I visited a firm that rents out palletising cells by the week. It wants a six-axis collaborative robot arm that works beside people without a fence, and would take 600 a year.

- **Work:** 30 kg, with its centre up to 200 mm in front of the tool face. Reach is 1403 mm from the shoulder centre. The three large axes need at least 100°/s, the wrist 150°/s. The base must sweep 300° between two pallets.
- **Handling:** cells move every week on carts. The hoist allows 95 kg for the arm.
- **Cart:** the top plate is 300 mm square. It has six M10 threads on a 215 mm circle and two 8 mm dowels on 226 mm, opposite each other and midway between screws.
- **Tools:** customers' grippers fit ISO 9409-1-50-4-M6. They plug into an eight-pin M8 socket with 24 V at 1.5 A.
- **Supply:** the cart's control box gives 48 V behind a 32 A breaker. The arm may draw 910 W at the peak of a pallet cycle.
- **Treatment:** dusty halls, wet cleaning, IP54. Crews drag straps and film over the arm, and anything that can snag gets torn off.
- **People:** the arm must pass ISO 10218-1 and ISO/TS 15066, and must not drop its load when power fails. Users teach it by hand at the tool, and must see its state there from any side.
- **Repairs:** the depot must be able to change any joint's electronics with hand tools, without parting the links.

This is a middle-priced product: a lost rental week hurts more than a dearer part, but they do compare offers.

We are a small robot builder with our own machining and assembly. Tooling must pay back at 600 arms a year, and our fitters can't match or hand-fit the parts of a joint.

**Design reasoning**

## What 30 kg at full stretch asks of each joint

The load weighs 294 N. The second wrist axis can put its centre √(138² + 320²) = 348 mm from the first wrist axis. Links of 700 and 536 mm add to that. The totals with the arm's own weight are estimates, still to be tested.

| Joint | From the load | With the arm | Rated: motor × ratio × 0.75 | Peak | Brake × ratio |
|---|---|---|---|---|---|
| J2 shoulder | 294 × 1.584 = 466 N m | 750 | 7.3 × 160 × 0.75 ≈ 870 | 1500 | 1600 |
| J3 elbow | 294 × 0.884 = 260 N m | 340 | 4.5 × 120 × 0.75 ≈ 400 | 800 | 960 |
| J4 wrist | 294 × 0.348 = 102 N m | 110 | 1.6 × 100 × 0.75 = 120 | 200 | 240 |

J1 turns about the vertical and only accelerates; it takes J2's drive. J5 sees 294 × 0.320 = 94 N m from the load and shares J4's drive, as does J6. Three drive sizes cover six joints.

J1's output bearing also carries the tilting moment of about 750 N m, and up to J2's peak of 1500 N m in starts and stops, on a 152 mm roller circle. The gear maker must confirm that rating.

## Links side by side, a drive on every axis

The forearm runs 87 + 105 = 192 mm beside the upper arm. That leaves 56 mm between the tubes, and less at the elbow housing, when the elbow folds. Fingers have room there, but a fist doesn't, so the gap belongs in the safety tests. An earlier end to the elbow's range would keep the wrist off the near side of the pallets. Instead, the upper arm needs a pressure-sensitive pad that opens the stop lines when a hand is caught. Its length, its hold against straps and a sealed way in for its wires have to be worked out, and its trip force tested. With the last axis pointing sideways, the tool face lies √(1374² + 286²) = 1403 mm from the shoulder centre.

| Choice | Option | At the brief's limits | Result |
|---|---|---|---|
| Elbow motor | At the shoulder, with a belt | Saves 1.75 kg × 9.81 × 0.7 m = 12 N m of 750, for a 700 mm belt | Loses |
| | On the elbow axis | No belt to tension | Chosen |
| Shoulder | Elbow-size drive and a spring | The spring must bear 750 − 400 = 350 N m | Loses: one more loaded part to guard |
| | Larger drive | 870 N m | Chosen |
| Output bearing | In front of the gear cup | 68 + 21 = 89 mm long; only 11 mm is free under the cap | Loses |
| | Round the cup | 68 mm long | Chosen |
| Cables | Outside, in a hose | Straps catch it | Loses |
| | Through the joints | They twist ±175° at most, so no slip rings | Chosen |

## One joint, from seam to cap

Each joint has a branched housing, Ø188, Ø150 or Ø115. Behind its seam come:

- a steel output flange
- a strain-wave reducer with crossed rollers round its cup
- a frameless motor in an aluminium sleeve
- a spring-applied brake
- two magnetic encoder rings
- the drive board

At 120°/s the large motor turns at 20 × 160 = 3200 rpm. The wrist's turns at 30 × 100 = 3000 rpm for 180°/s.

The wires pass through the hollow shaft, but must not touch a rotor at 3200 rpm. A thin steel tube with a 14 mm bore therefore runs from the output back through the rotor, and turns only with the output. It also carries the output encoder's ring, so the absolute angle is read after the gear.

Four dowels take the torque from the gear's fixed ring to the sleeve. In J1 to J3 they go on into the housing's ledge. They are tight in the sleeve only. The ledge's holes are 0.1 mm over size and the gear's holes are slots, so any drive fits any housing of its size.

## Castings that carry the next link

The ledge that holds the drive would flex as a mere ring where a branch opens the barrel. It goes on as a deck, joined to both flanks. In the J1 housing the deck's top is flat at 108 mm, because the heads of two shoulder screws pass 0.5 mm above it.

The upper arm is a tube of 156 mm with 6 mm walls at its root. Even the peak of 1500 N m gives 1500 000 / 102 000 mm³ = 15 MPa. The forearm, 115 mm with 5 mm walls, sees 800 000 / 45 500 = 18 MPa. Sand-cast A356 in temper T6 bears about 60 MPa in fatigue, but the notches at the roots have to be worked out. At the arm's root, 16 M6 on 170 mm take 2 × 1500 / (16 × 0.085) = 2.2 kN each, against about 8 kN of preload at 10 N m.

| Pieces | Material | Process | What it asks of the shape |
|---|---|---|---|
| Base, joint housings | A356 | Gravity die cast, machined, painted | Even walls, stock only at seats |
| Upper arm, forearm | A356 | Sand cast round a core, machined, painted | Openings for the core at the ends |
| Rear cover, head, motor sleeves, bearing plates | 6061-T6 | Turned, drilled | Round shapes; related seats cut in one chucking |
| Output flanges, cable tubes | C45 | Turned; tubes hardened under the seal and ground | Plain running faces |
| Rotor shafts | 42CrMo4 | Turned | Steps fall from one collar to both ends |
| Tube bridges | A380 | Die cast | Draft; seat cut afterwards |
| Heat sinks | 6063-T6 | Sawn from extrusion, milled | One constant section |
| Caps and rings | ABS | Injection moulded | Thin, even walls |
| Collars, light ring | EPDM, silicone | Moulded | Stretched or squeezed into place |
| Base cover, gasket | 5052-H32, NBR | Laser, steel-rule die | Flat outlines |

For six hundred arms I chose simple permanent moulds, not high-pressure tools of housing size; their payback isn't costed yet. The bridge is small and there are 3600 a year, so it does get one.

## Keeping water, straps and fingers out

The links' seams are 0.5 mm. Behind each, a lip seal runs on the steel output flange. Eight caps have O-rings, and so have the rear cover and the ends of the arm tubes that bolt to housings. Each output flange is set onto its link with sealant. Rubber collars cover the screws at both arm roots. A scuffed cap or ring is changed with four screws.

## Power and signals through a 14 mm hole

The motors' 48 V runs from board to board, with two 4 mm² wires for each pole up to the elbow and two of 2.5 mm² beyond. It ends in ring lugs; the small lines end in a plug of 11 × 6.5 mm. Plug and lugs pass the tube one after the other, so each section is made and tested whole.

A separate 48 V line feeds brakes and logic. Either of two stop lines removes the torque and closes the brakes. On J1 to J3 an aluminium heat sink leads the transistors' heat into the bearing plate.

## The tool end

A turned base and a tool flange clamp an opal ring between them. Six lamps shine through it all round, and it seals the joint too. Two buttons and the gripper's socket sit in the flange's side.

## Order of building

1. Build and test each drive on the bench. Screw its encoder rings up against the gauge, with thread locker.
2. Bolt each drive's output to its link, slide the housing over it, and bolt it from the cap's side.
3. Screw J2's drive to the J1 housing through the rear opening, before J1's own drive goes in.
4. Join the arms, then thread and tie the wires.
5. Fit boards, tool flange, base cover and caps.

For service, each joint's cap gives access to its boards, encoders and brake. After a change of brake the encoder rings are set again, so the depot needs the gauge too. The motor is glued into a sleeve whose flange lies behind the ledge, so the housing must be slid off to change it.

## Check against the brief

| Target | Verdict |
|---|---|
| 30 kg, 200 mm out | To be tested. By estimate the motors' rated torque covers the shoulder, 750 of 870 N m, and the elbow, 340 of 400. It isn't shown for the wrist: 110 of 120 N m rests on a guessed gear efficiency, which has to be measured with the wrist's weight before release. The gear maker must confirm gears and output bearings |
| Reach 1403 mm | Met, 1403 mm |
| 100 and 150°/s | Met by motor rating, 120 and 180°/s; missed beside people, where contact limits allow about 13°/s at full stretch, and in a full-stretch lift, where 910 W allows at most 40°/s. Is that lift fast enough for the buyer, or may it draw 2.1 kW for a second or two? |
| Base sweep 300° | Met, 350° |
| 95 kg | Met, 85 kg |
| 300 mm plate, its screws and dowels | Met by the arm: foot Ø240, socket 136 mm from the axis; the supply plug can reach past the plate's edge |
| Tool face and port | Met: four M6 on 50 mm, Ø63 pilot; eight-pin M8 socket for 30 V and 1.5 A |
| 910 W peak | To be tested. With a motor efficiency of about 0.9, a full-stretch lift at 100°/s takes 750 × 1.75 / (0.75 × 0.9) = 1.94 kW. Brakes, boards and gripper add 48 V × 2.6 A = 125 W, which makes 2.1 kW. The controller holds the lift below (910 − 125) × 0.75 × 0.9 / 750 = 0.71 rad/s, or 40°/s |
| 32 A breaker | To be tested; J2 at its rating would exceed it, so the 910 W limit must hold. If the buyer allows 2.1 kW, the breaker's trip curve must be checked for 2100 / 48 = 44 A |
| IP54 | To be tested |
| ISO 10218-1, ISO/TS 15066 | Missed where the elbow folds and can catch a fist, until the upper arm has its pad, and in hand guiding, until the tool end has an enabling device and an emergency stop; the rest is to be tested |
| Load held without power | Holding met by brake rating: 1600, 960 and 240 N m against 750, 340 and 110; the sag while the brakes close is to be tested |
| Nothing to snag | Met by the arm itself, with no cable outside; missed at the supply plug and the gripper's plug, which stick out; both need angled plugs under smooth hoods, whose size has to be worked out, and sockets that can be locked at the angle that points the plug into its hood |
| Teaching by hand, visible state | Visible state met by a ring lit all round. Teaching by hand missed: there are two buttons, but ISO 10218-1 asks for an enabling device and an emergency stop near the tool. Both must be added, with wires to the stop lines, and hand guiding then tested |
| Electronics changed without parting links | Met, through the caps: boards of Ø140, 120 and 92 pass openings of Ø166, 132 and 102 |
| No hand fitting | Met for gears, sleeves and housings, and for the encoder rings: shims would have to be chosen for each joint, so each ring is screwed up against one flat gauge on the encoder's standoffs and fixed there with medium-strength thread locker. The rings' run-out is to be tested |
| Tooling and price | Not costed; both have to be worked out before release |

Three weak spots remain. There are no torque sensors, so a collision is found from motor current, which is coarser. Impact and clamping forces must be measured, the elbow's too, and speed and trip current lowered until they meet ISO/TS 15066. For a 30 kg load and half the arm's moving mass, at most 85 / 2 = 42.5 kg, against a 40 kg trunk that is about 280 N / √(25 000 N/m × 72.5 × 40 / 112.5 kg) = 0.35 m/s, or 13°/s with the load's centre 1.584 m out. Each arm therefore needs a scanner for the cart, which has yet to be chosen and added. It slows the arm when people come near, and the pallet cycle with it; I must ask the buyer whether that cycle is fast enough. The joints have no hard stops, and their limits rest on the controller. Those limits must be safety-rated, and open the stop lines early enough for the brakes to catch a joint within its range; that monitoring has still to be designed, and the stopping angles have to be tested. To change J2's reducer, the J1 housing must be lifted off.

The model below lacks the pad on the upper arm, the angled plugs with their hoods and lockable sockets, and the enabling device and emergency stop at the tool. I won't release it until these, the scanner and the monitoring of the joints' limits are added and the open tests are passed.

design.py (build123d, millimetres) builds the pieces and their assembly, and ends with product, the parts list, where each made piece names the folder of its shop programs. Its other words: bodies: what moves as one, the first standing still; joins: how the copies of a body hold; joints: a tree, each at 0 in the pose drawn; couples: gears, screws, belts and cables; order: each copy with the way it comes from, and how far; show: about six seconds of the product at work; stands: false if it is held, hung or bolted down; mounted: what a wall, door or bench holds; yearly: how many are made in a year; spec: the ratings, loads, sizes and flows of such a product; drives: what moves each axis; tools: tool points with their payload; unit: two parts of one bought reducer or screw; harnesses: wires and cables with their ends, holds and runs, cut to length. Part 1 of 3:

FILE: design.py
"""Six-axis collaborative arm: 30 kg rated, 1403 mm reach, 85 kg."""

import functools
import math
from dataclasses import dataclass, replace
from itertools import cycle

from build123d import *


# ---------------------------------------------------------------- links
UPPER_ARM = 700
FOREARM = 536
GAP = 0.5  # seam between links that turn on each other
FIT = 0.04  # play of a turned pilot or a bonded seat
CLOSE_FIT = 0.01  # play of the pilots that centre the gear mesh, H6/h5
LINK_FIT = 0.12  # play of a milled pilot
PRESS = 0.01  # interference of a bearing on its ground seat, or of a dowel
DOWEL_PLAY = 0.1  # of a dowel that only bears torque, where a pilot or another dowel locates
LEAD = 0.5  # lead-in chamfer
EDGE = 0.4  # break of a cut edge that a hand meets

BASE_D, BASE_FOOT, BASE_CONE, BASE_H = 240, 24, 87, 100
BASE_ROOM_D, BASE_WEB, RIB_HOLLOW_R = 176, 12, 101
POCKETS, POCKET_R, POCKET_NOSE = 6, 96, 24  # number, distance of the back from the axis, radius of the back
ANCHOR_CIRCLE, ANCHOR_SEAT_D, STAND_DOWEL_CIRCLE = 215, 22, 226  # six M10 on ISO 7089 washers and two 8 mm dowels to the stand
EARTH_ANGLE, RIM_HOLE_ANGLE = 210, 225
SOCKET_Z, SOCKET_Y, SOCKET_BOSS_D = 44, 116, 40  # supply socket at the back
SOCKET_L, SOCKET_PIN_R, SOCKET_SEAT_D = 12, 6, 46  # the seat takes a socket spanner
POWER_PIN_D, SIGNAL_PIN_D = 2, 1  # the contacts of an M23 hybrid insert
COVER_FLATS, COVER_CORNER, COVER_CIRCLE = 195, 41, 184  # cover under the base
COVER_Z, COVER_T, GASKET_T, GASKET_W = 3.5, 1.5, 1.5, 10.5
COVER_RECESS = COVER_Z + COVER_T + 0.8 * GASKET_T
TIE_SLEEVE = (6.4, 8, 50)  # sleeve that the wires are tied to, behind the socket and before the elbow
DRAFT = 2

ARM_ROOT_D, ARM_WALL, ARM_SEAM, ARM_NECK = 156, 6, 87, 90
FOREARM_WALL, FOREARM_WEB = 5, 8
LINK_WEB = 12  # web that the screws into an output flange pass
REAR_COVER_L = 50  # its depth
RIM_DEPTH = 11  # thick rim that takes a cap's screws
CAP_PLAY = 0.8  # of a cap in its ring
CAP_BEAD, PRY_W, PRY_L = 0.5, 8, 3  # bead that keeps a cap's O-ring, and the notches that it is prised off by
PILOT_L, HAUNCH = 3, 3
DECK_FILLET, DECK_RUN_OUT = 4, 0.2  # between a deck and a branch's wall, and how far it runs into the wall
COLLAR_WALL, COLLAR_STRETCH = 2.5, 0.98  # a collar is moulded under the size of its flange and its tube

HEAD_D, HEAD_BASE_T, LIGHT_T, HEAD_L = 113, 11, 3, 40
HEAD_ROOM_D, HEAD_ROOM_L, HEAD_SCREW_CIRCLE = 86, 16, 101
HEAD_SHELF_D, HEAD_SHELF_Z, TOOL_BOARD_D, TOOL_BOARD_CIRCLE = 66, 10, 84, 74
HEAD_LAND_D, HEAD_SPIGOT_D, HEAD_SPIGOT_L = 108, 89, 2  # the light ring lies round the land
LAMP_ANGLES, WINDOW_W = range(15, 360, 60), 10  # each lamp shines through a window in the land
HEAD_TIE_R, HEAD_TIE_ANGLE = 14.5, 330  # tie anchor on the tool board
BUTTON_Z, BUTTON_D, BUTTON_SEAT, BUTTON_L = 13, 16, 54, 11
BEZEL_T, SPANNER_SLOT = 2, 1.5
BUTTON_ANGLES, PORT_ANGLE = (0, 120), 240  # second button and port
HEAD_DOWELS = {"head dowel": 60, "second dowel": 180}  # their angles, midway between buttons and port
# ISO 9409-1-50-4-M6
TOOL_PILOT_D, TOOL_PILOT_L, TOOL_RECESS_D, TOOL_RECESS_L, TOOL_CIRCLE = 63, 6, 31.5, 6.2, 50

# ---------------------------------------------------------------- sizes that all drives share
TUBE_D, TUBE_BORE, TUBE_THREAD, TUBE_END_D, TUBE_Z = 18, 14, 17, 16, 2
TUBE_THREAD_END, TUBE_END = 6.3, 10.3  # behind the brake
TIGHT = 0.03  # interference of a cable tube in its flange, and of an encoder's standoff
BUSH_D, HUB_D, HUB_L = 16, 30, 8
SHAFT_BORE, NOSE_D, NOSE_L, NOSE_OUT, SHAFT_COLLAR_D, SHOULDER_D = 19, 40, 16, 6, 43, 28
BRAKE_SEAT_D, BRAKE_FLATS, SHAFT_THREAD = 24.5, 22.5, 22
BRAKE_PILOT_D, BRAKE_PILOT_L = 42, 2
FRONT_BEARING, REAR_BEARING, TUBE_BEARING = (40, 52, 7), (25, 37, 7), (20, 27, 4)  # 6808, 6805, 6704
SHAFT_CLIP, BORE_CLIP, CLIP_GAP = (39, 43.3, 0.8), (48.4, 53.2, 0.8), 5  # retaining rings of the front bearing
CLIP_PLAY = 0.1  # of a ring in its groove, each side
SHAFT_SEAL, TUBE_SEAL = (40, 52, 4), (18, 24, 3)
GAP_SEAL_Z, GAP_SEAL_W, GAP_SEAL_T = 1, 4, 2  # its room, between the housing's mouth and the flange
GAP_SEAL_CASE, GAP_SEAL_LIP = 0.9, 0.5
SQUEEZE = 0.3  # what a gap seal's lip gives, or the light ring at each face
DRIVE_DOWELS, DRIVE_DOWEL_ANGLE, MOUNT_ANGLE = 4, 10.5, 19  # between two of the reducer's screws
DOWEL_SLOT_PLAY, DOWEL_SLOT_TRAVEL = 0.08, 2  # of a dowel in the circular spline: across its slot, and along it
LEDGE_BACKING = 4  # from a dowel's end to the back of the ledge
FACE_CORD, FACE_GROOVE_W, FACE_GROOVE_T = 1.5, 2, 1.2  # O-rings in the bolted flanges
SPIGOT_L, REGISTER_L, LEAD_SLOT_W = 2.5, 3, 12
BEARING_LIP, WINDING_GAP = 2, 1
REAR_BEARING_Z, SPRING_L = -5, 1  # from the bearing plate's seat
WAVE_CIRCLE, WAVE_WEB = 32, 6
RING_FACE = 3.6  # encoder tracks, behind the brake
MOTOR_RING_SEAT, SHAFT_END, OUTPUT_RING_SEAT = -8.5, -1.5, 1  # the shoulders under the rings, behind the brake
# Each ring is screwed up against a flat gauge on the encoder's standoffs, 1.4 below their shoulders, and fixed there with thread locker: the readers stand 0.4 over it.
RING_LIFT = 1  # of a ring off its shoulder, nominal
MOTOR_RING_PILOT = 3  # plain length of its bore, before the thread
MOTOR_TRACKS, OUTPUT_TRACKS = (45, 52.2), (23.4, 30.6)  # nonius and master: 63 and 64 pole pairs, 31 and 32
MOTOR_RING_D, OUTPUT_RING_D = 56, 37
RUN_OUT, RELIEF = 1.2, 1.3  # of a ring's thread: on the shaft, and in the ring
ENCODER_POST, ENCODER_CIRCLE, ENCODER_BOARD_D, BOARD_HOLE_D = 5, 72, 64, 21
READER_POST_D, READER_PIN_D, READER_FOOT_L, READER_PIN_L = 8, 5, 3.5, 3.6  # an encoder's standoff: its pin passes the board and locates the bridge
BOARD_T, BRIDGE_T, BRIDGE_W, BRIDGE_LIFT = 1.6, 3.5, 9, 0.5  # pads lift the bridge off the board
BRIDGE_HUB_D, BRIDGE_BOSS_D, BRIDGE_BOSS_H, BRIDGE_LIP_D = 33, 30, 5.5, 25
SINK_TURN, SINK_W, SINK_T, SINK_GRIP = 175, 40, 4.5, 15  # heat sink under a power stage
SINK_TIP, SINK_LEG, SINK_BACK, SINK_CIRCLE, SINK_SCREWS = 16, 44, 56, 97, (-8, 8)  # from the axis; the angles of its screws
PAD_T, SINK_BOSS, SINK_BOSS_H = 2, 7, 1.6  # the board is screwed onto two bosses, which squeezes the pad by a fifth
POST_STUD, POST_THREAD = 3.5, 5
TIE_POST_R, TIE_POST_D, TIE_POST_Z, TIE_POST_H, TIE_HEAD_D, TIE_HEAD_T = 4.6, 3.2, 6.5, 4, 5, 1.5  # the tie lies between a bracket and a head
ANCHOR_T, ANCHOR_W, ANCHOR_Y, ANCHOR_H = 1, 6, 5.5, 10  # tie anchor under one screw of the bearing plate
LUG_T, TERMINAL_SCREW_L, TERMINAL_PIN, TERMINAL_HOLE_D = 0.9, 6, 1.13, 1.85  # ring lugs and screw terminals of the motors' rail
BOARD_TURN, ENCODER_TURN, MOTOR_LEAD_ANGLE = -45, 115, 72

PITCH = {2.5: 0.45, 3: 0.5, 4: 0.7, 5: 0.8, 6: 1, 8: 1.25, 10: 1.5, 12: 1, 17: 0.5, 22: 0.75, 25: 1.5}
CLEARANCE = {2.5: 2.9, 3: 3.4, 4: 4.5, 5: 5.5, 6: 6.6, 8: 9, 10: 11}
CAP_HEAD = {3: (5.5, 2.5), 4: (7, 3), 5: (8.5, 4), 6: (10, 5), 8: (13, 6), 10: (16, 8)}  # ISO 4762: head, key
BUTTON_HEAD = {3: (5.7, 2), 4: (7.6, 2.5), 5: (9.5, 3)}  # ISO 7380
COUNTERBORE = {3: 6, 4: 7.5, 5: 9.5, 6: 11, 8: 14, 10: 17}
SUNK_HEAD = 2.24  # ISO 10642, in diameters


@dataclass(frozen=True)
class Socket:
    """A latched, right-angled socket on a board"""
    nets: str  # by pin
    notch_w: float  # room for its plug
    pegs: tuple  # diameter, distance behind the mouth, then across

    pins = property(lambda k: k.nets.split())


SIGNALS = Socket("AUX CANH STO1 PE GND CANL STO2 PE", 12, (1.7, 3.2, -3.75, 3.75))  # its plug, 11 x 6.5, passes the cable tube
TOOL_TRUNK = Socket("AUX CANH - GND CANL PE", 16, (3, 4.6, 0))
ARM_MOTOR = Socket("U U V V W W U U V V W W", 40, (3, 8.6, -14.25, 14.25))
ELBOW_MOTOR = Socket("U V W U V W", 24, (3, 8.6, -5.7, 5.7))
WRIST_MOTOR = replace(TOOL_TRUNK, nets=ELBOW_MOTOR.nets)


@dataclass(frozen=True)
class Terminals:
    """The two screw terminals of the motors' rail on a board. Their threads differ, so the lugs can't be swapped"""
    name: str
    threads: tuple  # plus, minus
    side: float
    height: float
    amps: int
    apart: float
    rows: int  # of its pins
    lug: float  # mm2 that its lugs take: JST 8-5NS and 8-4NS; 5.5-S4 and 5.5-S3

    pins = property(lambda t: GridLocations(*[(t.side - TERMINAL_PIN) / (t.rows - 1)] * 2, t.rows, t.rows))


ARM_TERMINALS, WRIST_TERMINALS = Terminals("Arm", (5, 4), 10, 6.5, 85, 30, 3, 10.5), Terminals("Wrist", (4, 3), 7, 6, 50, 23, 2, 6.6)
POLES = {"plus": "+48V", "minus": "GND"}


@dataclass(frozen=True)
class Electrics:
    """The drive board of one power class"""
    name: str
    post_circle: float
    board_d: float
    rise: float  # over the brake
    motor_socket: tuple  # middle of its mouth
    side_socket: float  # radius of the mouth that faces the branch
    centre_socket: float  # radius of the mouth that faces the axis
    motor: Socket
    terminals: Terminals
    shelf: float = 0  # how far from the axis its heat sink reaches

    terminal_x = property(lambda p: p.side_socket - p.terminals.side / 2 - 2)


ARM_POWER = Electrics("Arm", 122, 140, 18, (-32, 38), 47, 32, ARM_MOTOR, ARM_TERMINALS, 65)
ELBOW_POWER = Electrics("Elbow", 97, 120, 18, (-28, 28), 43, 32, ELBOW_MOTOR, ARM_TERMINALS, SINK_BACK)
WRIST_POWER = Electrics("Wrist", 75, 92, 15, (-22, 18), 32, 28, WRIST_MOTOR, WRIST_TERMINALS)
RIM_SOCKETS, RIM_SOCKET_INSET = {"J4": 245, "J5": 109, "J6": 205}, 5  # angles of the brake's, thermistor's and encoder's
ENCODER_SOCKET_R, PEG_D = 29, 3
TOOL_SOCKETS = {"J1": (24, 150), "J2": (27, PORT_ANGLE), "J3": (33, 0), "J4": (33, 110)}  # radius and angle of each mouth
BASE_PINS = "+48V AUX +48V STO1 GND CANH CANL GND STO2 PE".split()
ENCODER_PINS = "+5V GND SCK MISO MOSI CS_MOTOR CS_OUTPUT".split()
PORT_PINS = "TOOL_24V GND DI1 DI2 DO1 DO2 AI AO".split()


@dataclass(frozen=True)
class Size:
    """One size of joint. Its z runs along the axis from the output seam to the cap; its branch points to +x."""
    name: str
    d: float
    seam: float  # from the output seam to the branch's axis
    cap: float  # from there to the cap's face
    crotch: float  # the blend between barrel and branch: its radius in the crotch,
    crown: float  # and its reach on the flank
    lid: float  # thickness of the cap ring
    window: float  # bore of the cap ring
    cap_circle: float
    cap_m: float
    cap_wall: float
    cord: float
    wall: float
    mouth: float
    rim: float
    ledge_t: float
    flange_t: float
    recess_d: float  # the reducer's output ring lies in the flange
    recess: float
    pilot: float
    m: float  # thread of the link, mount and reducer screws
    circle: float  # of the link and mount screws
    dowel: float
    gear_d: float
    gear_l: float
    gear_circle: float
    pitch_d: float
    cup_l: float  # of the flexspline
    spline_w: float
    race_d: float  # the crossed rollers run round the flexspline
    race_w: float
    out_m: float
    out_circle: float
    out_count: int
    mount_d: float
    mount_t: float
    sleeve_d: float
    nest: float  # how far the front bearing's boss reaches into the wave generator
    stator_d: float
    stator_bore: float
    stator_l: float
    winding: float
    rotor_bore: float
    brake_d: float
    brake_l: float
    power: Electrics

    top = property(lambda s: s.seam + s.cap - s.lid)
    sleeve_z = property(lambda s: s.flange_t + s.gear_l)
    ledge_z = property(lambda s: s.sleeve_z + s.mount_t)
    sleeve_l = property(lambda s: s.stator_z + s.stator_l + WINDING_GAP + SPIGOT_L)
    plate_z = property(lambda s: s.sleeve_z + s.sleeve_l)
    plate_t = property(lambda s: min(s.m, 6))
    brake_z = property(lambda s: s.plate_z + s.plate_t)
    brake_end = property(lambda s: s.brake_z + s.brake_l)
    bridge_z = property(lambda s: s.brake_end + ENCODER_POST + BOARD_T + BRIDGE_LIFT)
    board_z = property(lambda s: s.brake_end + s.power.rise)
    post_l = property(lambda s: s.board_z - s.brake_z)
    tube_l = property(lambda s: s.brake_end + TUBE_END - TUBE_Z)
    flange_d = property(lambda s: s.mouth - 2 * GAP_SEAL_T)
    drive_room = property(lambda s: s.mouth - 2)  # machined bore behind the gap seal
    # In the reducer, from the flange's back face:
    cup_end = property(lambda s: s.gear_l - REGISTER_L)
    cup_z = property(lambda s: s.cup_end - s.cup_l)
    diaphragm_z = property(lambda s: s.cup_z + round(s.pitch_d / 32))
    spline_z = property(lambda s: s.cup_end - s.spline_w)
    cup_room = property(lambda s: round(1.045 * s.pitch_d))
    # In the motor sleeve, from the reducer's back face:
    nose_z = property(lambda s: -NOSE_OUT - s.nest)
    bearing_z = property(lambda s: s.nose_z + NOSE_L - FRONT_BEARING[2])
    stator_z = property(lambda s: s.nose_z + NOSE_L + BEARING_LIP + WINDING_GAP)
    # The wrist's link screws stand round the reducer and point into the next housing.
    turned_round = property(lambda s: s.circle > s.gear_d)


LARGE = Size("Shoulder", d=188, seam=115, cap=105, crotch=8, crown=30, lid=5, window=153, cap_circle=177, cap_m=3,
             cap_wall=2.5, cord=2, wall=8, mouth=176, rim=166, ledge_t=11, pilot=130, m=8, circle=150, dowel=8,
             flange_t=14, recess_d=138, recess=6, out_m=8, out_circle=110, out_count=16,
             gear_d=170, gear_l=68, gear_circle=150, pitch_d=127, cup_l=63, spline_w=22, race_d=152, race_w=21,
             mount_d=166, mount_t=15, sleeve_d=130, nest=9, stator_d=115, stator_bore=72, stator_l=55, winding=8, rotor_bore=40,
             brake_d=86, brake_l=25, power=ARM_POWER)
MEDIUM = Size("Elbow", d=150, seam=105, cap=85, crotch=8, crown=25, lid=5, window=130, cap_circle=140, cap_m=3,
              cap_wall=2.5, cord=2, wall=6, mouth=141, rim=132, ledge_t=10, pilot=100, m=6, circle=120, dowel=8,
              flange_t=14, recess_d=108, recess=6, out_m=8, out_circle=80, out_count=12,
              gear_d=135, gear_l=56, gear_circle=120, pitch_d=102, cup_l=51, spline_w=17, race_d=121, race_w=17,
              mount_d=132, mount_t=12, sleeve_d=108, nest=11, stator_d=94, stator_bore=67, stator_l=49, winding=5, rotor_bore=40,
              brake_d=86, brake_l=20, power=ELBOW_POWER)
SMALL = Size("Wrist", d=115, seam=74, cap=62, crotch=5, crown=20, lid=3.5, window=100, cap_circle=108, cap_m=2.5,
             cap_wall=2, cord=1.5, wall=5, mouth=107, rim=102, ledge_t=7, pilot=80, m=4, circle=94, dowel=4,
             flange_t=6, recess_d=73, recess=4, out_m=5, out_circle=54, out_count=14,
             gear_d=85, gear_l=37, gear_circle=78, pitch_d=64, cup_l=34, spline_w=10, race_d=76, race_w=11,
             mount_d=102, mount_t=11, sleeve_d=82, nest=0, stator_d=68, stator_bore=44, stator_l=28, winding=4, rotor_bore=32,
             brake_d=62, brake_l=15, power=WRIST_POWER)
SIZES, COOLED = (LARGE, MEDIUM, SMALL), (LARGE, MEDIUM)  # the cooled ones have a heat sink
JOINT = {1: LARGE, 2: LARGE, 3: MEDIUM, 4: SMALL, 5: SMALL, 6: SMALL}


@dataclass(frozen=True)
class Housing:
    """A T-shaped housing and the face of its branch."""
    size: Size
    branch: float  # from the joint's axis to the face
    web: float
    pilot: float
    cross: bool = False  # a second branch at the back


TURRET = Housing(LARGE, 105, LINK_WEB, LARGE.pilot, cross=True)
SHOULDER = Housing(LARGE, 111, 20, 154)
ELBOW = Housing(MEDIUM, 106, 18, 114)
WRIST = Housing(SMALL, 64, 13, SMALL.pilot)


@dataclass(frozen=True)
class Root:
    """The bolted foot of an arm tube, and the collar over it."""
    housing: Housing
    tube_d: float
    band: float  # the collar's cylinder
    collar: float  # its whole length
    flange_t: float
    circle: float  # of M6 screws
    count: int
    screw_l: int

    flange_d = property(lambda r: r.housing.size.d - 2 * COLLAR_WALL)


ARM_ROOT = Root(SHOULDER, ARM_ROOT_D, 19, 39, 11, 170, 16, 25)
FOREARM_ROOT = Root(ELBOW, SMALL.d, 15, 33, 9, 130, 12, 20)
ARM_L = UPPER_ARM - SHOULDER.branch
FOREARM_L = FOREARM - ELBOW.branch - WRIST.branch
HEAD_LAND_Z = HEAD_BASE_T + LIGHT_T
TOOL_FLANGE_L = HEAD_L - HEAD_LAND_Z


# ---------------------------------------------------------------- faces and pose
def up(z):
    return Plane.XY.offset(z)


def down(z):
    return Plane((0, 0, z), (1, 0, 0), (0, 0, -1))


def polar(r, angle, z=0):
    return Vector(r * math.cos(math.radians(angle)), r * math.sin(math.radians(angle)), z)


def outward(r, angle, z):
    return Plane(polar(r, angle, z), polar(1, angle + 90), polar(1, angle))


def branch_face(h):
    return outward(h.branch, 0, h.size.seam)


REAR_FACE = outward(TURRET.branch, 180, LARGE.seam)
ARM_FOOT = Plane((ARM_L, 0, ARM_SEAM), (0, -1, 0), (-1, 0, 0))  # its z runs up the tube

# Each joint's turn about its own axis. OUT: the frame of its output; HOME: that of its housing.
BASE_TURN = -15
TURN = {1: -90 - BASE_TURN, 2: 47, 3: 81, 4: -72, 5: -12, 6: 282}
OUT, HOME = {}, {}
AT_BASE = Rot(Z=BASE_TURN)
OUT[1] = AT_BASE * Pos(Z=BASE_H)
HOME[1] = OUT[1] * Rot(Z=TURN[1])
OUT[2] = HOME[1] * branch_face(TURRET).location
HOME[2] = OUT[2] * Rot(Z=TURN[2])
AT_ARM_ROOT = HOME[2] * branch_face(SHOULDER).location
AT_ARM = AT_ARM_ROOT * ARM_FOOT.location.inverse()
OUT[3] = AT_ARM * down(0).location
HOME[3] = OUT[3] * Rot(Z=TURN[3])
AT_FOREARM = HOME[3] * branch_face(ELBOW).location
HOME[4] = HOME[3] * Pos(FOREARM, 0, MEDIUM.seam - SMALL.seam) * Rot(Z=180)
OUT[4] = HOME[4] * Rot(Z=TURN[4])
HOME[5] = OUT[4] * branch_face(WRIST).location.inverse()
OUT[5] = HOME[5] * Rot(Z=TURN[5])
HOME[6] = OUT[5] * branch_face(WRIST).location.inverse()
OUT[6] = HOME[6] * Rot(Z=TURN[6])
AT_HEAD = OUT[6] * down(0).location
AT_TOOL = AT_HEAD * Pos(Z=HEAD_LAND_Z)
AT_HEAD_TIE = AT_HEAD * Pos(polar(HEAD_TIE_R, HEAD_TIE_ANGLE, HEAD_SHELF_Z + BOARD_T)) * Rot(Z=HEAD_TIE_ANGLE + 90)
AT_REAR = HOME[1] * REAR_FACE.location
# Each flange's O-ring: its bore, the frame of the piece that has its groove, and the groove's face in that piece
FACE_RINGS = {"Rear cover": (LARGE.rim + 1, AT_REAR, down(0)), "Arm root": (SHOULDER.pilot + 2, AT_ARM, Plane(ARM_FOOT.location * down(0).location)),
              "Forearm root": (ELBOW.pilot + 2, AT_FOREARM, down(0)), "Forearm end": (SMALL.circle + 10, AT_FOREARM, up(FOREARM_L))}


# ---------------------------------------------------------------- hole patterns
@dataclass(frozen=True)
class Holes:
    """Evenly spaced holes that go into a face. kind: drill, tap (d is the thread), ream or mill."""
    face: Plane
    kind: str
    d: float
    depth: float
    circle: float = 0
    count: int = 1
    start: float = 0
    blind: bool = False
    seat: tuple = ()  # counterbore: diameter, depth

    @property
    def spots(self):
        return [self.face.location * Pos(polar(self.circle / 2, self.start + 360 * k / self.count)) for k in range(self.count)]

    @property
    def drilled(self):
        """Diameter and depth of the drill that goes before a tap or reamer."""
        if self.kind == "tap":
            return self.d - PITCH[self.d], self.depth + 2.5 * PITCH[self.d]
        return self.d - 0.2, self.depth + 1


def link_ring(s):
    return (s.circle, 12, 15) if s.turned_round else (s.circle, 14, 0)


def link_dowel(s, face, mirrored=False):
    angle = 0 if s.turned_round else 270
    return Holes(face, "ream", s.dowel, s.dowel + LEAD, s.circle, 1, -angle if mirrored else angle, blind=True)


def mount_ring(s):
    return s.circle, 12, 15 if s.turned_round else MOUNT_ANGLE


def drive_dowels(s):
    """Dowels carry the torque from the circular spline through the sleeve's flange into the housing's ledge. They are tight in the sleeve only,
    and blind holes keep them at both ends.
    In the wrist they end in the flange: its mount screws stand further out, and hold 1.5 times what its brake does"""
    def holes(face, depth, play=0, **how):
        way = -face.z_dir.Z
        return Holes(face, "ream", s.m + play, depth, *((s.gear_circle - 2, DRIVE_DOWELS) if s.turned_round else (s.circle, DRIVE_DOWELS, way * DRIVE_DOWEL_ANGLE)), **how)

    grip = drive_dowel_grip(s)
    return {"spline": holes(up(s.gear_l), grip + LEAD, blind=True),
            "ledge": holes(down(s.ledge_z), s.ledge_t - LEDGE_BACKING + LEAD, DOWEL_PLAY, blind=True),
            "sleeve": holes(down(0), grip if s.turned_round else s.mount_t, blind=s.turned_round)}


def drive_dowel_grip(s):
    return s.m + 2


def zero_mark(face, d, angle):
    return Holes(face, "mill", 2, 3, d, 1, angle, blind=True)


def link_holes(s, face):
    """In the link that an output flange of size s is bolted to"""
    screws = Holes(face, "tap", s.m, 9.2, *link_ring(s), blind=True) if s.turned_round else Holes(face, "drill", CLEARANCE[s.m], LINK_WEB, *link_ring(s))
    return {"link": screws, "dowel": link_dowel(s, face)}


def root_dowel(r, face, way=1):
    return Holes(face, "ream", 5, 5.5, r.circle, 1, way * 180 / r.count, blind=True)


def root_holes(r, foot):
    face = Plane(foot.location * down(0).location)
    return {"root": Holes(face, "drill", CLEARANCE[6], r.flange_t, r.circle, r.count), "root dowel": root_dowel(r, face, -1)}


def cap_holes(s, z):
    return Holes(up(z), "tap", s.cap_m, 2.4 * s.cap_m, s.cap_circle, 4, 45, blind=True)


def base_holes():
    rim = lambda angle: outward(BASE_D / 2, angle, BASE_FOOT / 2)
    return {**link_holes(LARGE, up(BASE_H)),
            "mark": zero_mark(up(BASE_H), LARGE.d, 90),
            "anchor": Holes(down(0), "drill", CLEARANCE[10], BASE_FOOT, ANCHOR_CIRCLE, POCKETS),
            "stand dowel": Holes(down(0), "ream", 8, 10, STAND_DOWEL_CIRCLE, 2, 30, blind=True),
            "socket": Holes(outward(BASE_D / 2, 90, SOCKET_Z), "tap", 25, 36, seat=(SOCKET_SEAT_D, BASE_D / 2 - SOCKET_Y)),
            "inner earth": Holes(down(BASE_H - BASE_WEB), "tap", 4, BASE_WEB, LARGE.circle, 1, -90 - 360 / 7),
            "tie post": Holes(down(BASE_H - BASE_WEB), "tap", 6, BASE_WEB, LARGE.circle, 1, -90),
            "cover": Holes(down(COVER_RECESS), "tap", 3, 6, COVER_CIRCLE, POCKETS, blind=True),
            "anchor seat": Holes(up(BASE_FOOT), "mill", ANCHOR_SEAT_D, 1, ANCHOR_CIRCLE, POCKETS, blind=True),
            "earth": Holes(rim(EARTH_ANGLE), "tap", 4, 14, blind=True, seat=(10, 4.5)),
            "rim": Holes(rim(RIM_HOLE_ANGLE), "tap", 10, 14, blind=True)}


def base_mouths():
    """The mouths of the base's holes that lie open, and how deep each is countersunk: deeper in the foot's rim, which has draft."""
    holes = base_holes()
    floor = lambda name, depth: replace(holes[name], face=holes[name].face.offset(-depth))
    return {"anchor": (holes["anchor"], EDGE), "stand dowel": (holes["stand dowel"], EDGE),
            "anchor seat": (replace(floor("anchor seat", holes["anchor seat"].depth), d=holes["anchor"].d), EDGE),
            "socket": (floor("socket", holes["socket"].seat[1]), EDGE),
            "earth": (replace(holes["earth"], d=holes["earth"].seat[0]), EDGE + LEAD), "rim": (holes["rim"], EDGE + LEAD)}


def housing_holes(h):
    s, face = h.size, branch_face(h)
    holes = {"mount": Holes(down(s.ledge_z), "drill", CLEARANCE[s.m], s.ledge_t, *mount_ring(s)),
             "cap": cap_holes(s, s.top), "mark": zero_mark(down(GAP), s.d, 180)}
    if not s.turned_round:
        holes["drive dowel"] = drive_dowels(s)["ledge"]
    if h.cross:
        holes["rear"] = Holes(REAR_FACE, "tap", 4, 8, s.cap_circle, 4, blind=True)
    for r in (ARM_ROOT, FOREARM_ROOT):
        if r.housing == h:
            return {**holes, "root": Holes(face, "tap", 6, r.screw_l - r.flange_t + 1.5, r.circle, r.count, blind=True), "dowel": root_dowel(r, face)}
    return {**holes, **link_holes(s, face), "link mark": zero_mark(face, s.d, 270 if h.cross else 180)}


def upper_arm_holes():
    return {**link_holes(MEDIUM, down(0)), **root_holes(ARM_ROOT, ARM_FOOT),
            "tie post": Holes(down(0), "tap", 6, LINK_WEB, MEDIUM.circle, 1, 180 / 14),  # between two link screws
            "cap": cap_holes(MEDIUM, ARM_TOP), "mark": zero_mark(down(0), MEDIUM.d, 0)}


def forearm_holes():
    end = up(FOREARM_L)
    return {**root_holes(FOREARM_ROOT, Plane.XY),
            "wrist": Holes(end, "drill", CLEARANCE[SMALL.m], FOREARM_WEB, *link_ring(SMALL)),
            "wrist dowel": replace(link_dowel(SMALL, end), start=180)}


def rear_cover_holes():
    return {"cap": cap_holes(LARGE, REAR_COVER_L),
            "rear": Holes(up(REAR_COVER_L), "drill", CLEARANCE[4], REAR_COVER_L, LARGE.cap_circle, 4, seat=(COUNTERBORE[4], 16.5))}


def output_flange_holes(s):
    if s.turned_round:
        link = Holes(down(0), "drill", CLEARANCE[s.m], s.flange_t, *link_ring(s))
    else:
        link = Holes(down(0), "tap", s.m, s.flange_t, *link_ring(s))
    return {"link": link, "dowel": link_dowel(s, down(0), mirrored=True),
            "output": Holes(down(-PILOT_L), "drill", CLEARANCE[s.out_m], s.flange_t + PILOT_L - s.recess, s.out_circle, s.out_count)}


def output_ring_holes(s):
    return Holes(down(-s.recess), "tap", s.out_m, s.recess + s.diaphragm_z - 1, s.out_circle, s.out_count)


def reducer_holes(s):
    """The reducer's screws come from the motor's side: through the sleeve's flange and the circular spline, into the roller ring."""
    places, face = (s.gear_circle, 12, 15 * s.turned_round), s.sleeve_l if s.turned_round else s.mount_t
    return {"sleeve": Holes(up(face), "drill", CLEARANCE[s.m], face, *places, seat=(COUNTERBORE[s.m], face - s.mount_t + s.m + GAP)),
            "spline": Holes(up(s.gear_l), "drill", CLEARANCE[s.m], s.gear_l - s.spline_z, *places),
            "ring": Holes(up(s.spline_z), "tap", s.m, 2 * s.m, *places, blind=True)}


def plate_circle(s):
    return (s.sleeve_d + s.stator_d) / 2


def plate_ring(s):
    return plate_circle(s), 3 if s == MEDIUM else 4  # the elbow's heat sink stands where a fourth screw would


def sleeve_holes(s):
    holes = {"reducer": reducer_holes(s)["sleeve"],
             "mount": Holes(down(0), "tap", s.m, s.mount_t, *mount_ring(s)), "dowel": drive_dowels(s)["sleeve"],
             "plate": Holes(up(s.sleeve_l), "tap", 3, 7.5, *plate_ring(s), blind=True)}
    if s.turned_round:  # scallops let the link screws and their driver pass
        holes["scallop"] = Holes(down(0), "mill", 16, s.mount_t, s.circle + 6, 12)
    return holes


def brake_circle(s):
    return s.brake_d - 7


def bearing_plate_holes(s):
    face, through = up(s.plate_t), s.plate_t + SPIGOT_L
    holes = {"plate": Holes(face, "drill", CLEARANCE[3], s.plate_t, *plate_ring(s)),
             "post": Holes(face, "tap", 3, s.plate_t, s.power.post_circle, 4, BOARD_TURN),
             "brake": Holes(face, "tap", 3, through, brake_circle(s), 3, ENCODER_TURN - 90)}
    if s in COOLED:
        return holes | {f"heat sink {k + 1}": Holes(face, "tap", 3, through, SINK_CIRCLE, 1, SINK_TURN + angle) for k, angle in enumerate(SINK_SCREWS)}
    return holes | {"encoder": Holes(face, "ream", READER_PIN_D, through, ENCODER_CIRCLE, 2, ENCODER_TURN)}


def heat_sink_holes(s):
    top = s.post_l - SINK_BOSS_H
    return [Holes(up(top), "drill", CLEARANCE[3], top, SINK_CIRCLE, 1, angle, seat=(COUNTERBORE[3], top - SINK_GRIP)) for angle in SINK_SCREWS]


def sink_bosses(p):
    """At two opposite corners of a heat sink's shelf, with the transistors between them."""
    y = (SINK_W - SINK_BOSS) / 2
    return [(SINK_TIP + SINK_BOSS / 2, y), (p.shelf - SINK_BOSS / 2, -y)] if p.shelf else []


def sink_boss_holes(s):
    return [Holes(Plane((x, y, s.post_l)), "tap", 3, SINK_BOSS_H + SINK_T, blind=SINK_LEG < x < SINK_BACK) for x, y in sink_bosses(s.power)]


def brake_holes(s):
    return Holes(up(s.brake_l), "drill", CLEARANCE[3], s.brake_l, brake_circle(s), 3, -90, seat=(COUNTERBORE[3], 5))


def reader_holes(s):
    """In the brake's frame. The encoder's standoffs stand on a brake that is wide enough, and else beside it on the bearing plate."""
    return Holes(up(s.brake_l if s.brake_d > ENCODER_CIRCLE else 0), "ream", READER_PIN_D, READER_FOOT_L + 1, ENCODER_CIRCLE, 2)


def reader_post_l(s):
    return s.brake_l + ENCODER_POST - round(reader_holes(s).face.origin.Z)


def reader_post_hole(s):
    return Holes(up(reader_post_l(s) + READER_PIN_L), "tap", 3, 7, blind=True)


def head_base_holes():
    return {"link": Holes(down(0), "tap", SMALL.m, HEAD_LAND_Z, *link_ring(SMALL)), "dowel": link_dowel(SMALL, down(0)),
            "head": Holes(up(HEAD_LAND_Z), "tap", 4, 10, HEAD_SCREW_CIRCLE, 6, 30, blind=True),
            **{name: Holes(up(HEAD_LAND_Z), "ream", 4, 6, HEAD_SCREW_CIRCLE, 1, angle, blind=True) for name, angle in HEAD_DOWELS.items()},
            "board": Holes(up(HEAD_SHELF_Z), "tap", 3, HEAD_SHELF_Z - PILOT_L - 1, TOOL_BOARD_CIRCLE, 3, 60),
            **{f"relief under {ref}": Holes(up(HEAD_SHELF_Z), "mill", 19, 2.5, HEAD_SHELF_D, 1, TOOL_SOCKETS[ref][1], blind=True) for ref in ("J1", "J2")}}


def tool_flange_holes():
    face = up(TOOL_FLANGE_L + TOOL_PILOT_L)
    side = lambda angle: Holes(outward(HEAD_D / 2, angle, BUTTON_Z), "tap", 12, 16.5, blind=True, seat=(BUTTON_D + 1, HEAD_D / 2 - BUTTON_SEAT))
    return {"tool": Holes(face, "tap", 6, 12.5, TOOL_CIRCLE, 4, 45, blind=True),  # ISO 9409-1-50-4-M6
            "tool dowel": Holes(face, "ream", 6, 6, TOOL_CIRCLE, blind=True),
            "head": Holes(up(TOOL_FLANGE_L), "drill", CLEARANCE[4], TOOL_FLANGE_L, HEAD_SCREW_CIRCLE, 6, 30, seat=(COUNTERBORE[4], 9.5)),
            "head dowel": Holes(down(0), "ream", 4, 7, HEAD_SCREW_CIRCLE, 1, -HEAD_DOWELS["head dowel"], blind=True),
            "second dowel": Holes(down(0), "ream", 4 + DOWEL_PLAY, 7, HEAD_SCREW_CIRCLE, 1, -HEAD_DOWELS["second dowel"], blind=True),
            **{f"side {angle}": side(angle) for angle in (*BUTTON_ANGLES, PORT_ANGLE)}}


ARM_TOP = ARM_SEAM + MEDIUM.cap - MEDIUM.lid
NOSE_HOLES = Holes(down(0), "tap", 4, 7.5, WAVE_CIRCLE, 4, blind=True)
BRIDGE_HOLES = Holes(up(BRIDGE_T), "ream", READER_PIN_D, BRIDGE_T + BRIDGE_LIFT, ENCODER_CIRCLE, 2)


# ---------------------------------------------------------------- features
def section(*corners):
    """A half section through corners (diameter, z). A third number chamfers that corner; a negative one rounds it."""
    with BuildSketch() as sketch:
        Polygon(*[(c[0] / 2, c[1]) for c in corners], align=None)
        for d, z, size in (c for c in corners if len(c) == 3):
            corner = sketch.vertices().sort_by_distance((d / 2, z, 0))[0]
            chamfer(corner, size) if size > 0 else fillet(corner, -size)
    return Plane.XZ * sketch.sketch


def spin(*corners, on=Plane.XY, mode=Mode.ADD):
    """Revolves a half section about the z axis of a plane."""
    revolve(on.location * section(*corners), Axis(on.origin, on.z_dir), mode=mode)


def ring(bore, d, z0, z1, **how):
    spin((bore, z0), (d, z0), (d, z1), (bore, z1), **how)


def drill(*patterns):
    for h in patterns:
        steps = [(h.d, h.depth), *([h.seat] if h.seat else []), *([h.drilled] if h.blind and h.kind in ("tap", "ream") else [])]
        with Locations(*h.spots):
            for d, depth in steps:
                Cylinder(d / 2, depth, align=(Align.CENTER, Align.CENTER, Align.MAX), mode=Mode.SUBTRACT)


def lead_slot(s, z0, z1):
    """The way out for the motor's leads, through the sleeve's wall and the bearing plate's rim."""
    with BuildSketch(up(z0).rotated((0, 0, MOTOR_LEAD_ANGLE))) as slot:
        SlotCenterPoint((s.sleeve_d / 2 + LEAD_SLOT_W, 0), (lead_slot_r(s), 0), LEAD_SLOT_W)
    extrude(slot.sketch, z1 - z0, mode=Mode.SUBTRACT)


def lead_slot_z(s):
    return s.stator_z + s.stator_l - s.winding - 2


def lead_slot_r(s):
    return s.stator_d / 2 + 2


@functools.cache
def tee(s, ways=(1,)):
    """A long barrel on z and branches of the same diameter along x, blended from the crotch to a flat on each flank."""
    r, far, q = s.d / 2, 1.5 * s.d, math.sqrt(0.5)
    blend = lambda w: s.crown + w * (r + s.crotch - s.crown) / r  # where the blend ends, in a slice 2 w wide
    wedge = lambda *xz: Solid.extrude(Face(Wire.make_polygon([(x, -s.d, z) for x, z in xz])), (0, 2 * s.d, 0))
    barrel, faces = Solid.make_cylinder(r, 2 * far, Plane((0, 0, -far), (0, 1, 0), (0, 0, 1))), []
    for way in ways:
        barrel -= wedge((0, -s.crown), (way * s.d, -blend(s.d)), (way * s.d, blend(s.d)), (0, s.crown))
        branch = Solid.make_cylinder(r, far, Plane((0, 0, 0), (0, 1, 0), (way, 0, 0)))
        branch -= wedge((way * s.crown, 0), (way * blend(s.d), s.d), (-way, s.d), (-way, -s.d), (way * blend(s.d), -s.d))
        faces += [*branch.faces().filter_by(GeomType.CYLINDER), *branch.faces().filter_by(Plane.YZ)]
    faces += [*barrel.faces().filter_by(GeomType.CYLINDER), *barrel.faces().filter_by(Plane.XY)]
    for flank in (r, -r):
        outline = [Edge.make_line((0, flank, -s.crown), (0, flank, s.crown))] if len(ways) == 1 else []
        for way in ways:
            for side in (1, -1):
                net = [[(way * w, y, side * blend(w)), (way * w, y, side * w), (way * blend(w), y, side * w)] for w, y in ((r, 0), (r, flank), (0, flank))]
                faces.append(Face.make_bezier_surface(net, [[1, q, 1], [q, q * q, q], [1, q, 1]]))
                outline.append(Edge.make_bezier(*net[2], weights=[1, q, 1]))
        faces.append(Face(Wire(outline)))
    return Solid(Shell(faces)).fix()


def tee_skin(s, seam, back, front, z0, z1):
    """The blended T, cut to length."""
    whole = Pos(Z=seam) * tee(s, (1, -1) if back else (1,))
    back = back or s.d
    return (whole & Solid.make_box(back + front, 2 * s.d, z1 - z0, Plane((-back, -s.d, z0)))).solid()


def pilot_seat(face, d):
    spin((0, 0), (d + 2 * LEAD, 0), (d, -LEAD), (d, -PILOT_L - 1), (0, -PILOT_L - 1), on=face, mode=Mode.SUBTRACT)


def lead_in(face, d, size=LEAD):
    spin((0, 0), (d + 2 * size, 0), (d - 2 * size, -2 * size), (0, -2 * size), on=face, mode=Mode.SUBTRACT)


def break_rim(face, d):
    spin((d - 2 * EDGE, 0), (d + 2 * EDGE, 0), (d + 2 * EDGE, -2 * EDGE), on=face, mode=Mode.SUBTRACT)


def face_groove(name):
    bore, _, face = FACE_RINGS[name]
    ring(bore, bore + 2 * FACE_GROOVE_W, -FACE_GROOVE_T, 0, on=face, mode=Mode.SUBTRACT)


def cover_outline(inset=0):
    """The base cover's recess: a rounded hexagon that passes inside the anchor bolts"""
    with BuildSketch() as outline:
        RegularPolygon(COVER_FLATS / 2 - inset, POCKETS, major_radius=False, rotation=30)
        fillet(outline.vertices(), COVER_CORNER - inset)
    return outline.sketch


def web_bore(pilot):
    return pilot - 4


def head_land(s):
    """Outside diameter of the machined land under a ring of screw heads."""
    return s.circle + CAP_HEAD[s.m][0] + 0.6


def steps(*corners):
    """Corners without those that fall together where there is no machining stock."""
    return [c for c, before in zip(corners, (None, *corners)) if c != before]


# ---------------------------------------------------------------- castings: skin and room, with stock where they are machined
def base_skin(stock=0):
    lean = math.tan(math.radians(DRAFT))
    with BuildPart() as skin:
        spin((0, -stock), (BASE_D + 2 * lean * stock, -stock), (BASE_D - 2 * lean * BASE_FOOT, BASE_FOOT),
             (LARGE.d + 2 * lean * (BASE_H - BASE_CONE), BASE_CONE), (LARGE.d - 2 * lean * stock, BASE_H + stock), (0, BASE_H + stock))
        with BuildSketch(up(BASE_FOOT)) as pocket:
            with Locations((POCKET_R - POCKET_NOSE + BASE_D / 2, 0)):
                RegularPolygon(BASE_D / 2, 3, rotation=180)
            fillet(pocket.vertices().sort_by(Axis.X)[0], POCKET_NOSE)
        cutter = extrude(amount=BASE_H, dir=(-lean / 2, 0, 1), mode=Mode.PRIVATE)
        with PolarLocations(0, POCKETS):
            add(cutter, mode=Mode.SUBTRACT)
        for y, grow in ((BASE_ROOM_D / 2, 2), (BASE_D / 2 + 1, 0)):  # socket boss
            with BuildSketch(outward(y, 90, SOCKET_Z)):
                r = SOCKET_BOSS_D / 2 + grow
                with BuildLine():
                    ThreePointArc((r, 0), (0, r), (-r, 0))
                    Polyline((-r, 0), (-r - 2, BASE_FOOT / 2 - SOCKET_Z), (r + 2, BASE_FOOT / 2 - SOCKET_Z), (r, 0))
                make_face()
        loft()
        spin((0, -stock), (BASE_D + 2 * lean * stock, -stock), (BASE_D - 4 * lean * BASE_H, 2 * BASE_H), (0, 2 * BASE_H), mode=Mode.INTERSECT)
    return skin.part


def base_room(stock=0):
    under, bore = BASE_H - BASE_WEB, web_bore(LARGE.pilot)
    with BuildPart() as room:
        spin(*steps((0, -stock), (BASE_ROOM_D, -stock), (BASE_ROOM_D, 0), (BASE_ROOM_D - 5, under, -3), (head_land(LARGE), under),
                    (head_land(LARGE) - stock, under - stock), (bore + stock / 6, under - stock), (bore - 2 - stock / 6, BASE_H + stock), (0, BASE_H + stock)))
        with Locations((0, 0, -stock)), PolarLocations(RIB_HOLLOW_R - 36, POCKETS, 30):  # the ribs are cored from below
            Cone(36 + stock / 5, 20, 80 + stock, align=(Align.CENTER, Align.CENTER, Align.MIN))
    return room.part


def make_base():
    with BuildPart() as base:
        add(base_skin())
        add(base_room(), mode=Mode.SUBTRACT)
        pilot_seat(up(BASE_H), LARGE.pilot)
        extrude(cover_outline(), COVER_RECESS, mode=Mode.SUBTRACT)
        break_rim(down(0), BASE_D)
        break_rim(up(BASE_H), LARGE.d)
        drill(*base_holes().values())
        for mouths, size in base_mouths().values():
            for mouth in mouths.spots:
                lead_in(Plane(mouth), mouths.d, size)
    return base.part


def make_base_cover():
    with BuildPart() as cover:
        extrude(cover_outline(LEAD), COVER_T)
        drill(Holes(down(0), "drill", CLEARANCE[3], COVER_T, COVER_CIRCLE, POCKETS))
    return cover.part


def make_base_gasket():
    with BuildPart() as gasket:
        extrude(cover_outline(LEAD), GASKET_T)
        extrude(cover_outline(GASKET_W), GASKET_T, mode=Mode.SUBTRACT)
        drill(Holes(down(0), "drill", CLEARANCE[3], GASKET_T, COVER_CIRCLE, POCKETS))
    return gasket.part


def housing_skin(h, stock=0):
    s = h.size
    return tee_skin(s, s.seam, h.cross and h.branch + stock, h.branch + stock, GAP - stock, s.top + stock)


def rim_corners(s, inside, z, stock, past):
    """A room's end under a cap: it narrows to the rim."""
    return [(inside, z - RIM_DEPTH - (inside - s.rim) / 2), (s.rim - 2 * stock, z - RIM_DEPTH + stock), (s.rim - 2 * stock, z + past), (0, z + past)]


def branch_deck(h, haunch_d):
    """Carries a ledge on through a single branch, joined to both flanks and to the web"""
    s = h.size
    with BuildSketch() as hollow:
        Circle(s.d / 2 - s.wall - 1 + DECK_RUN_OUT)
        with Locations((0, s.ledge_z + s.ledge_t / 2 - s.seam)):
            Rectangle(s.d, s.ledge_t + 2 * HAUNCH, mode=Mode.SUBTRACT)
        fillet(hollow.vertices().filter_by(lambda v: v.Y < 0), DECK_FILLET)
    with BuildPart() as deck:
        with BuildSketch(outward(0, 0, s.seam)):
            Circle(s.d / 2)
            add(hollow.sketch, mode=Mode.SUBTRACT)
        extrude(amount=h.branch - h.web)
        ring(0, haunch_d, 0, s.top, mode=Mode.SUBTRACT)
    return deck.part


def ledge(h, stock):
    """The ring that a drive is bolted to. Between two branches it is a deck, joined to both flanks from end to end"""
    s, inside = h.size, h.size.d - 2 * h.size.wall
    front, back, land, haunch_d = s.ledge_z, s.ledge_z + s.ledge_t, s.mount_d + 1, inside + 5
    if h.cross:  # flat on top, where the shoulder's link screws pass
        rim = [(haunch_d, front - HAUNCH / 2), (2 * s.d, front - HAUNCH / 2), (2 * s.d, back)]
    else:
        rim = [(haunch_d, front - HAUNCH), (haunch_d, back + HAUNCH)]
    with BuildPart() as deck:
        spin(*steps((s.sleeve_d - 2 * stock, front - stock), (land - stock, front - stock), (land, front), *rim,
                    (head_land(s), back), (head_land(s) - stock, back + stock), (s.sleeve_d - 2 * stock, back + stock)))
        if h.cross:
            Box(inside - 1, s.d, 2 * s.top, mode=Mode.INTERSECT)
        else:
            add(branch_deck(h, haunch_d))
    return deck.part


def housing_room(h, stock=0, past=1):
    """What is hollow in a housing"""
    s, inside, under = h.size, h.size.d - 2 * h.size.wall, h.branch - h.web
    pad = [(head_land(s), under), (head_land(s) - stock, under - stock)] if h.cross else []
    with BuildPart() as room:
        spin((0, -past), (inside, -past), *rim_corners(s, inside, s.top, stock, past))
        spin(*steps((0, 0), (inside - 2, 0), (inside - 2, under, -2.5), *pad, (web_bore(h.pilot), under - stock * h.cross),
                    (web_bore(h.pilot), h.branch + past), (0, h.branch + past)), on=outward(0, 0, s.seam))
        if h.cross:
            spin((0, 0), (inside - 2, 0), *rim_corners(s, inside - 2, h.branch, stock, past), on=outward(0, 180, s.seam))
        add(ledge(h, stock), mode=Mode.SUBTRACT)
    return room.part

def make_housing(h):
    s = h.size
    with BuildPart() as housing:
        add(housing_skin(h))
        add(housing_room(h), mode=Mode.SUBTRACT)
        ring(0, s.mouth, 0, GAP_SEAL_Z + GAP_SEAL_W, mode=Mode.SUBTRACT)
        ring(0, s.drive_room, 0, s.ledge_z - HAUNCH, mode=Mode.SUBTRACT)
        pilot_seat(branch_face(h), h.pilot)
        for face, d in ((down(GAP), s.mouth), (down(s.ledge_z), s.sleeve_d), (up(s.top), s.rim), *([(REAR_FACE, s.rim)] if h.cross else [])):
            lead_in(face, d)
        for face in (down(GAP), branch_face(h), *[REAR_FACE] * h.cross):
            break_rim(face, s.d)
        drill(*housing_holes(h).values())
    return housing.part


def root_corners(r, stock):
    """Pilot and flange of an arm tube, from the axis out and back to the tube."""
    pilot = r.housing.pilot - LINK_FIT + 2 * stock
    if stock:  # as cast, both faces are cones
        flange = [(0, -PILOT_L - 2 * stock), (pilot - 20, -PILOT_L - 2 * stock), (pilot, -PILOT_L - stock),
                  (r.flange_d, -stock), (r.flange_d, r.flange_t + stock)]
    else:
        flange = [(0, -PILOT_L), (pilot, -PILOT_L, LEAD), (pilot, 0), (r.flange_d, 0), (r.flange_d, r.flange_t), (r.tube_d + 3, r.flange_t)]
    return [*flange, (r.tube_d + 3, r.flange_t + 3.5), (r.tube_d, r.flange_t + 6)]


def upper_arm_skin(stock=0, ends=0):
    with BuildPart() as skin:
        add(tee_skin(MEDIUM, ARM_SEAM, 0, ARM_NECK, -ends, ARM_TOP + ends))
        spin(*root_corners(ARM_ROOT, stock), (MEDIUM.d, ARM_L - ARM_NECK), (0, ARM_L - ARM_NECK), on=ARM_FOOT)
    return skin.part


def upper_arm_room(stock=0, past=1):
    s, inside, neck = MEDIUM, MEDIUM.d - 2 * ARM_WALL, ARM_ROOT_D - 2 * ARM_WALL
    with BuildPart() as room:
        spin(*steps((0, -past), (web_bore(s.pilot), -past), (web_bore(s.pilot), LINK_WEB + stock), (head_land(s) - stock, LINK_WEB + stock),
                    (head_land(s), LINK_WEB), (inside, LINK_WEB, -3), *rim_corners(s, inside, ARM_TOP, stock, past)))
        spin((0, -PILOT_L - past), (neck, -PILOT_L - past), (neck, ARM_ROOT.flange_t), (inside - 1, ARM_L), (0, ARM_L), on=ARM_FOOT)
    return room.part


def make_upper_arm():
    with BuildPart() as arm:
        add(upper_arm_skin())
        add(upper_arm_room(), mode=Mode.SUBTRACT)
        pilot_seat(down(0), MEDIUM.pilot)
        lead_in(up(ARM_TOP), MEDIUM.rim)
        break_rim(down(0), MEDIUM.d)
        face_groove("Arm root")
        drill(*upper_arm_holes().values())
    return arm.part


def forearm_skin(stock=0):
    end, pilot = FOREARM_L + stock, SMALL.pilot - LINK_FIT + 2 * stock
    if stock:
        tip = [(pilot, end + PILOT_L), (pilot - 20, end + PILOT_L + stock), (0, end + PILOT_L + stock)]
    else:
        tip = [(pilot, end), (pilot, end + PILOT_L, LEAD), (0, end + PILOT_L)]
    with BuildPart() as skin:
        spin(*root_corners(FOREARM_ROOT, stock), (SMALL.d, end), *tip)
    return skin.part


def forearm_room(stock=0, past=1):
    inside, under, bore = SMALL.d - 2 * FOREARM_WALL, FOREARM_L - FOREARM_WEB, SMALL.pilot - 8
    with BuildPart() as room:
        spin(*steps((0, -PILOT_L - past), (inside, -PILOT_L - past), (inside, under, -1), (head_land(SMALL), under), (head_land(SMALL) - stock, under - stock),
                    (bore, under - stock), (bore, FOREARM_L + PILOT_L + past), (0, FOREARM_L + PILOT_L + past)))
    return room.part


def make_forearm():
    with BuildPart() as forearm:
        add(forearm_skin())
        add(forearm_room(), mode=Mode.SUBTRACT)
        face_groove("Forearm root")
        face_groove("Forearm end")
        drill(*forearm_holes().values())
    return forearm.part


# ---------------------------------------------------------------- turned pieces: outside and inside, each from its low end to its high end
def rear_cover_profile():
    spigot = LARGE.rim - LINK_FIT
    return ([(spigot, -PILOT_L, LEAD), (spigot, 0), (LARGE.d, 0, LEAD), (LARGE.d, REAR_COVER_L)],
            [(LARGE.rim - 6, -PILOT_L), (LARGE.rim - 6, 4), (LARGE.rim, 7), (LARGE.rim, REAR_COVER_L, LEAD)])


def output_flange_profile(s):
    """The gap seal's lip rides up the chamfer on the reducer's side, and runs on the rim."""
    hub = s.flange_t + HUB_L
    return ([(s.pilot - LINK_FIT, -PILOT_L, LEAD), (s.pilot - LINK_FIT, 0), (s.flange_d, 0, 0.3), (s.flange_d, s.flange_t, 0.8),
             (HUB_D - FIT, s.flange_t), (HUB_D - FIT, hub, LEAD)],
            [(BUSH_D, -PILOT_L, LEAD), (BUSH_D, TUBE_Z), (TUBE_D, TUBE_Z), (TUBE_D, hub, LEAD)])


def tube_stations(s):
    """Along the cable tube: where the encoder ring's thread begins and ends."""
    return s.brake_end + OUTPUT_RING_SEAT - TUBE_Z, s.brake_end + TUBE_THREAD_END + LEAD - TUBE_Z


def cable_tube_profile(s):
    (seat, end), d, pilot = tube_stations(s), TUBE_D + TIGHT, TUBE_END_D - CLOSE_FIT
    return ([(d, 0, 0.3), (d, seat), (TUBE_THREAD, seat), (TUBE_THREAD, end - LEAD), (pilot, end), (pilot, s.tube_l, 0.3)],
            [(TUBE_BORE, 0, LEAD), (TUBE_BORE, s.tube_l, 0.4)])


def motor_sleeve_profile(s):
    """The reducer's spigot and the front bearing's seat are cut from the same end."""
    spigot, land, stack = s.pitch_d + 4 - CLOSE_FIT, s.mount_t + s.ledge_t, s.stator_z + s.winding
    seat, start, lip, wall = FRONT_BEARING[1] + FIT / 2, -SPIGOT_L - s.nest, s.nose_z + NOSE_L, s.stator_z - WINDING_GAP
    boss = [(FRONT_BEARING[1] + 8, start, LEAD), (FRONT_BEARING[1] + 8, -SPIGOT_L)] if s.nest else []
    return ([*boss, (spigot, -SPIGOT_L, 0.3), (spigot, 0), (s.mount_d, 0, LEAD), (s.mount_d, s.mount_t, LEAD), (s.sleeve_d - LINK_FIT, s.mount_t),
             (s.sleeve_d - LINK_FIT, land), (s.sleeve_d - 1, land + 1), (s.sleeve_d - 1, s.sleeve_l)],
            [(seat, start, LEAD), (seat, lip), (FRONT_BEARING[1] - 4, lip), (FRONT_BEARING[1] - 4, wall), (s.stator_d - 3, wall), (s.stator_d - 3, stack),
             (s.stator_d + FIT, stack), (s.stator_d + FIT, s.sleeve_l, 0.3)])


def shaft_stations(s):
    """Along the rotor shaft: where the rotor, the rear bearing, the brake hub and the encoder ring's thread begin, and its end."""
    start = s.sleeve_z + s.nose_z
    return [z - start for z in (s.sleeve_z + s.stator_z + s.winding, s.plate_z + REAR_BEARING_Z, s.brake_z, s.brake_end + MOTOR_RING_SEAT, s.brake_end + SHAFT_END)]


def rotor_shaft_profile(s):
    rotor, bearing, hub, encoder, end = shaft_stations(s)
    rotor_end, seat, journal = rotor + s.stator_l - 2 * s.winding, s.rotor_bore - FIT, REAR_BEARING[0] + PRESS
    return ([(NOSE_D - CLOSE_FIT, 0, LEAD), (NOSE_D - CLOSE_FIT, PILOT_L), (NOSE_D + PRESS, PILOT_L + LEAD), (NOSE_D + PRESS, NOSE_L),
             (SHAFT_COLLAR_D, NOSE_L), (SHAFT_COLLAR_D, rotor), (seat, rotor),
             (seat, rotor_end, LEAD), (SHOULDER_D, rotor_end), (SHOULDER_D, bearing), (journal, bearing), (journal, hub - 1), (BRAKE_SEAT_D - FIT, hub - 0.5),
             (BRAKE_SEAT_D - FIT, encoder, 0.3), (SHAFT_THREAD, encoder), (SHAFT_THREAD, end, LEAD)],
            [(TUBE_SEAL[1], 0, 0.3), (TUBE_SEAL[1], TUBE_SEAL[2]), (SHAFT_BORE, TUBE_SEAL[2]), (SHAFT_BORE, end)])


def bearing_plate_profile(s):
    floor, bore = REAR_BEARING_Z + REAR_BEARING[2] + SPRING_L, REAR_BEARING[1] + FIT / 2  # the outer ring slides under the wave washer
    spigot, pilot, top = s.stator_d + FIT / 2, BRAKE_PILOT_D - FIT / 2, s.plate_t + BRAKE_PILOT_L
    return ([(bore + 6, REAR_BEARING_Z - 1.5, LEAD), (bore + 6, -SPIGOT_L), (spigot, -SPIGOT_L, 0.3),
             (spigot, 0), (s.sleeve_d - 1, 0), (s.sleeve_d - 1, s.plate_t, 0.3), (pilot, s.plate_t), (pilot, top, 0.3)],
            [(bore, REAR_BEARING_Z - 1.5, LEAD), (bore, floor), (bore - 5, floor), (bore - 5, top)])


def reader_post_profile(s):
    length, foot, pin = reader_post_l(s), READER_PIN_D + TIGHT, READER_PIN_D - FIT / 2
    top = length + READER_PIN_L
    return ([(foot, -READER_FOOT_L, LEAD), (foot, 0), (READER_POST_D, 0), (READER_POST_D, length), (pin, length), (pin, top, 0.3)],
            [(0, -READER_FOOT_L), (0, top)])
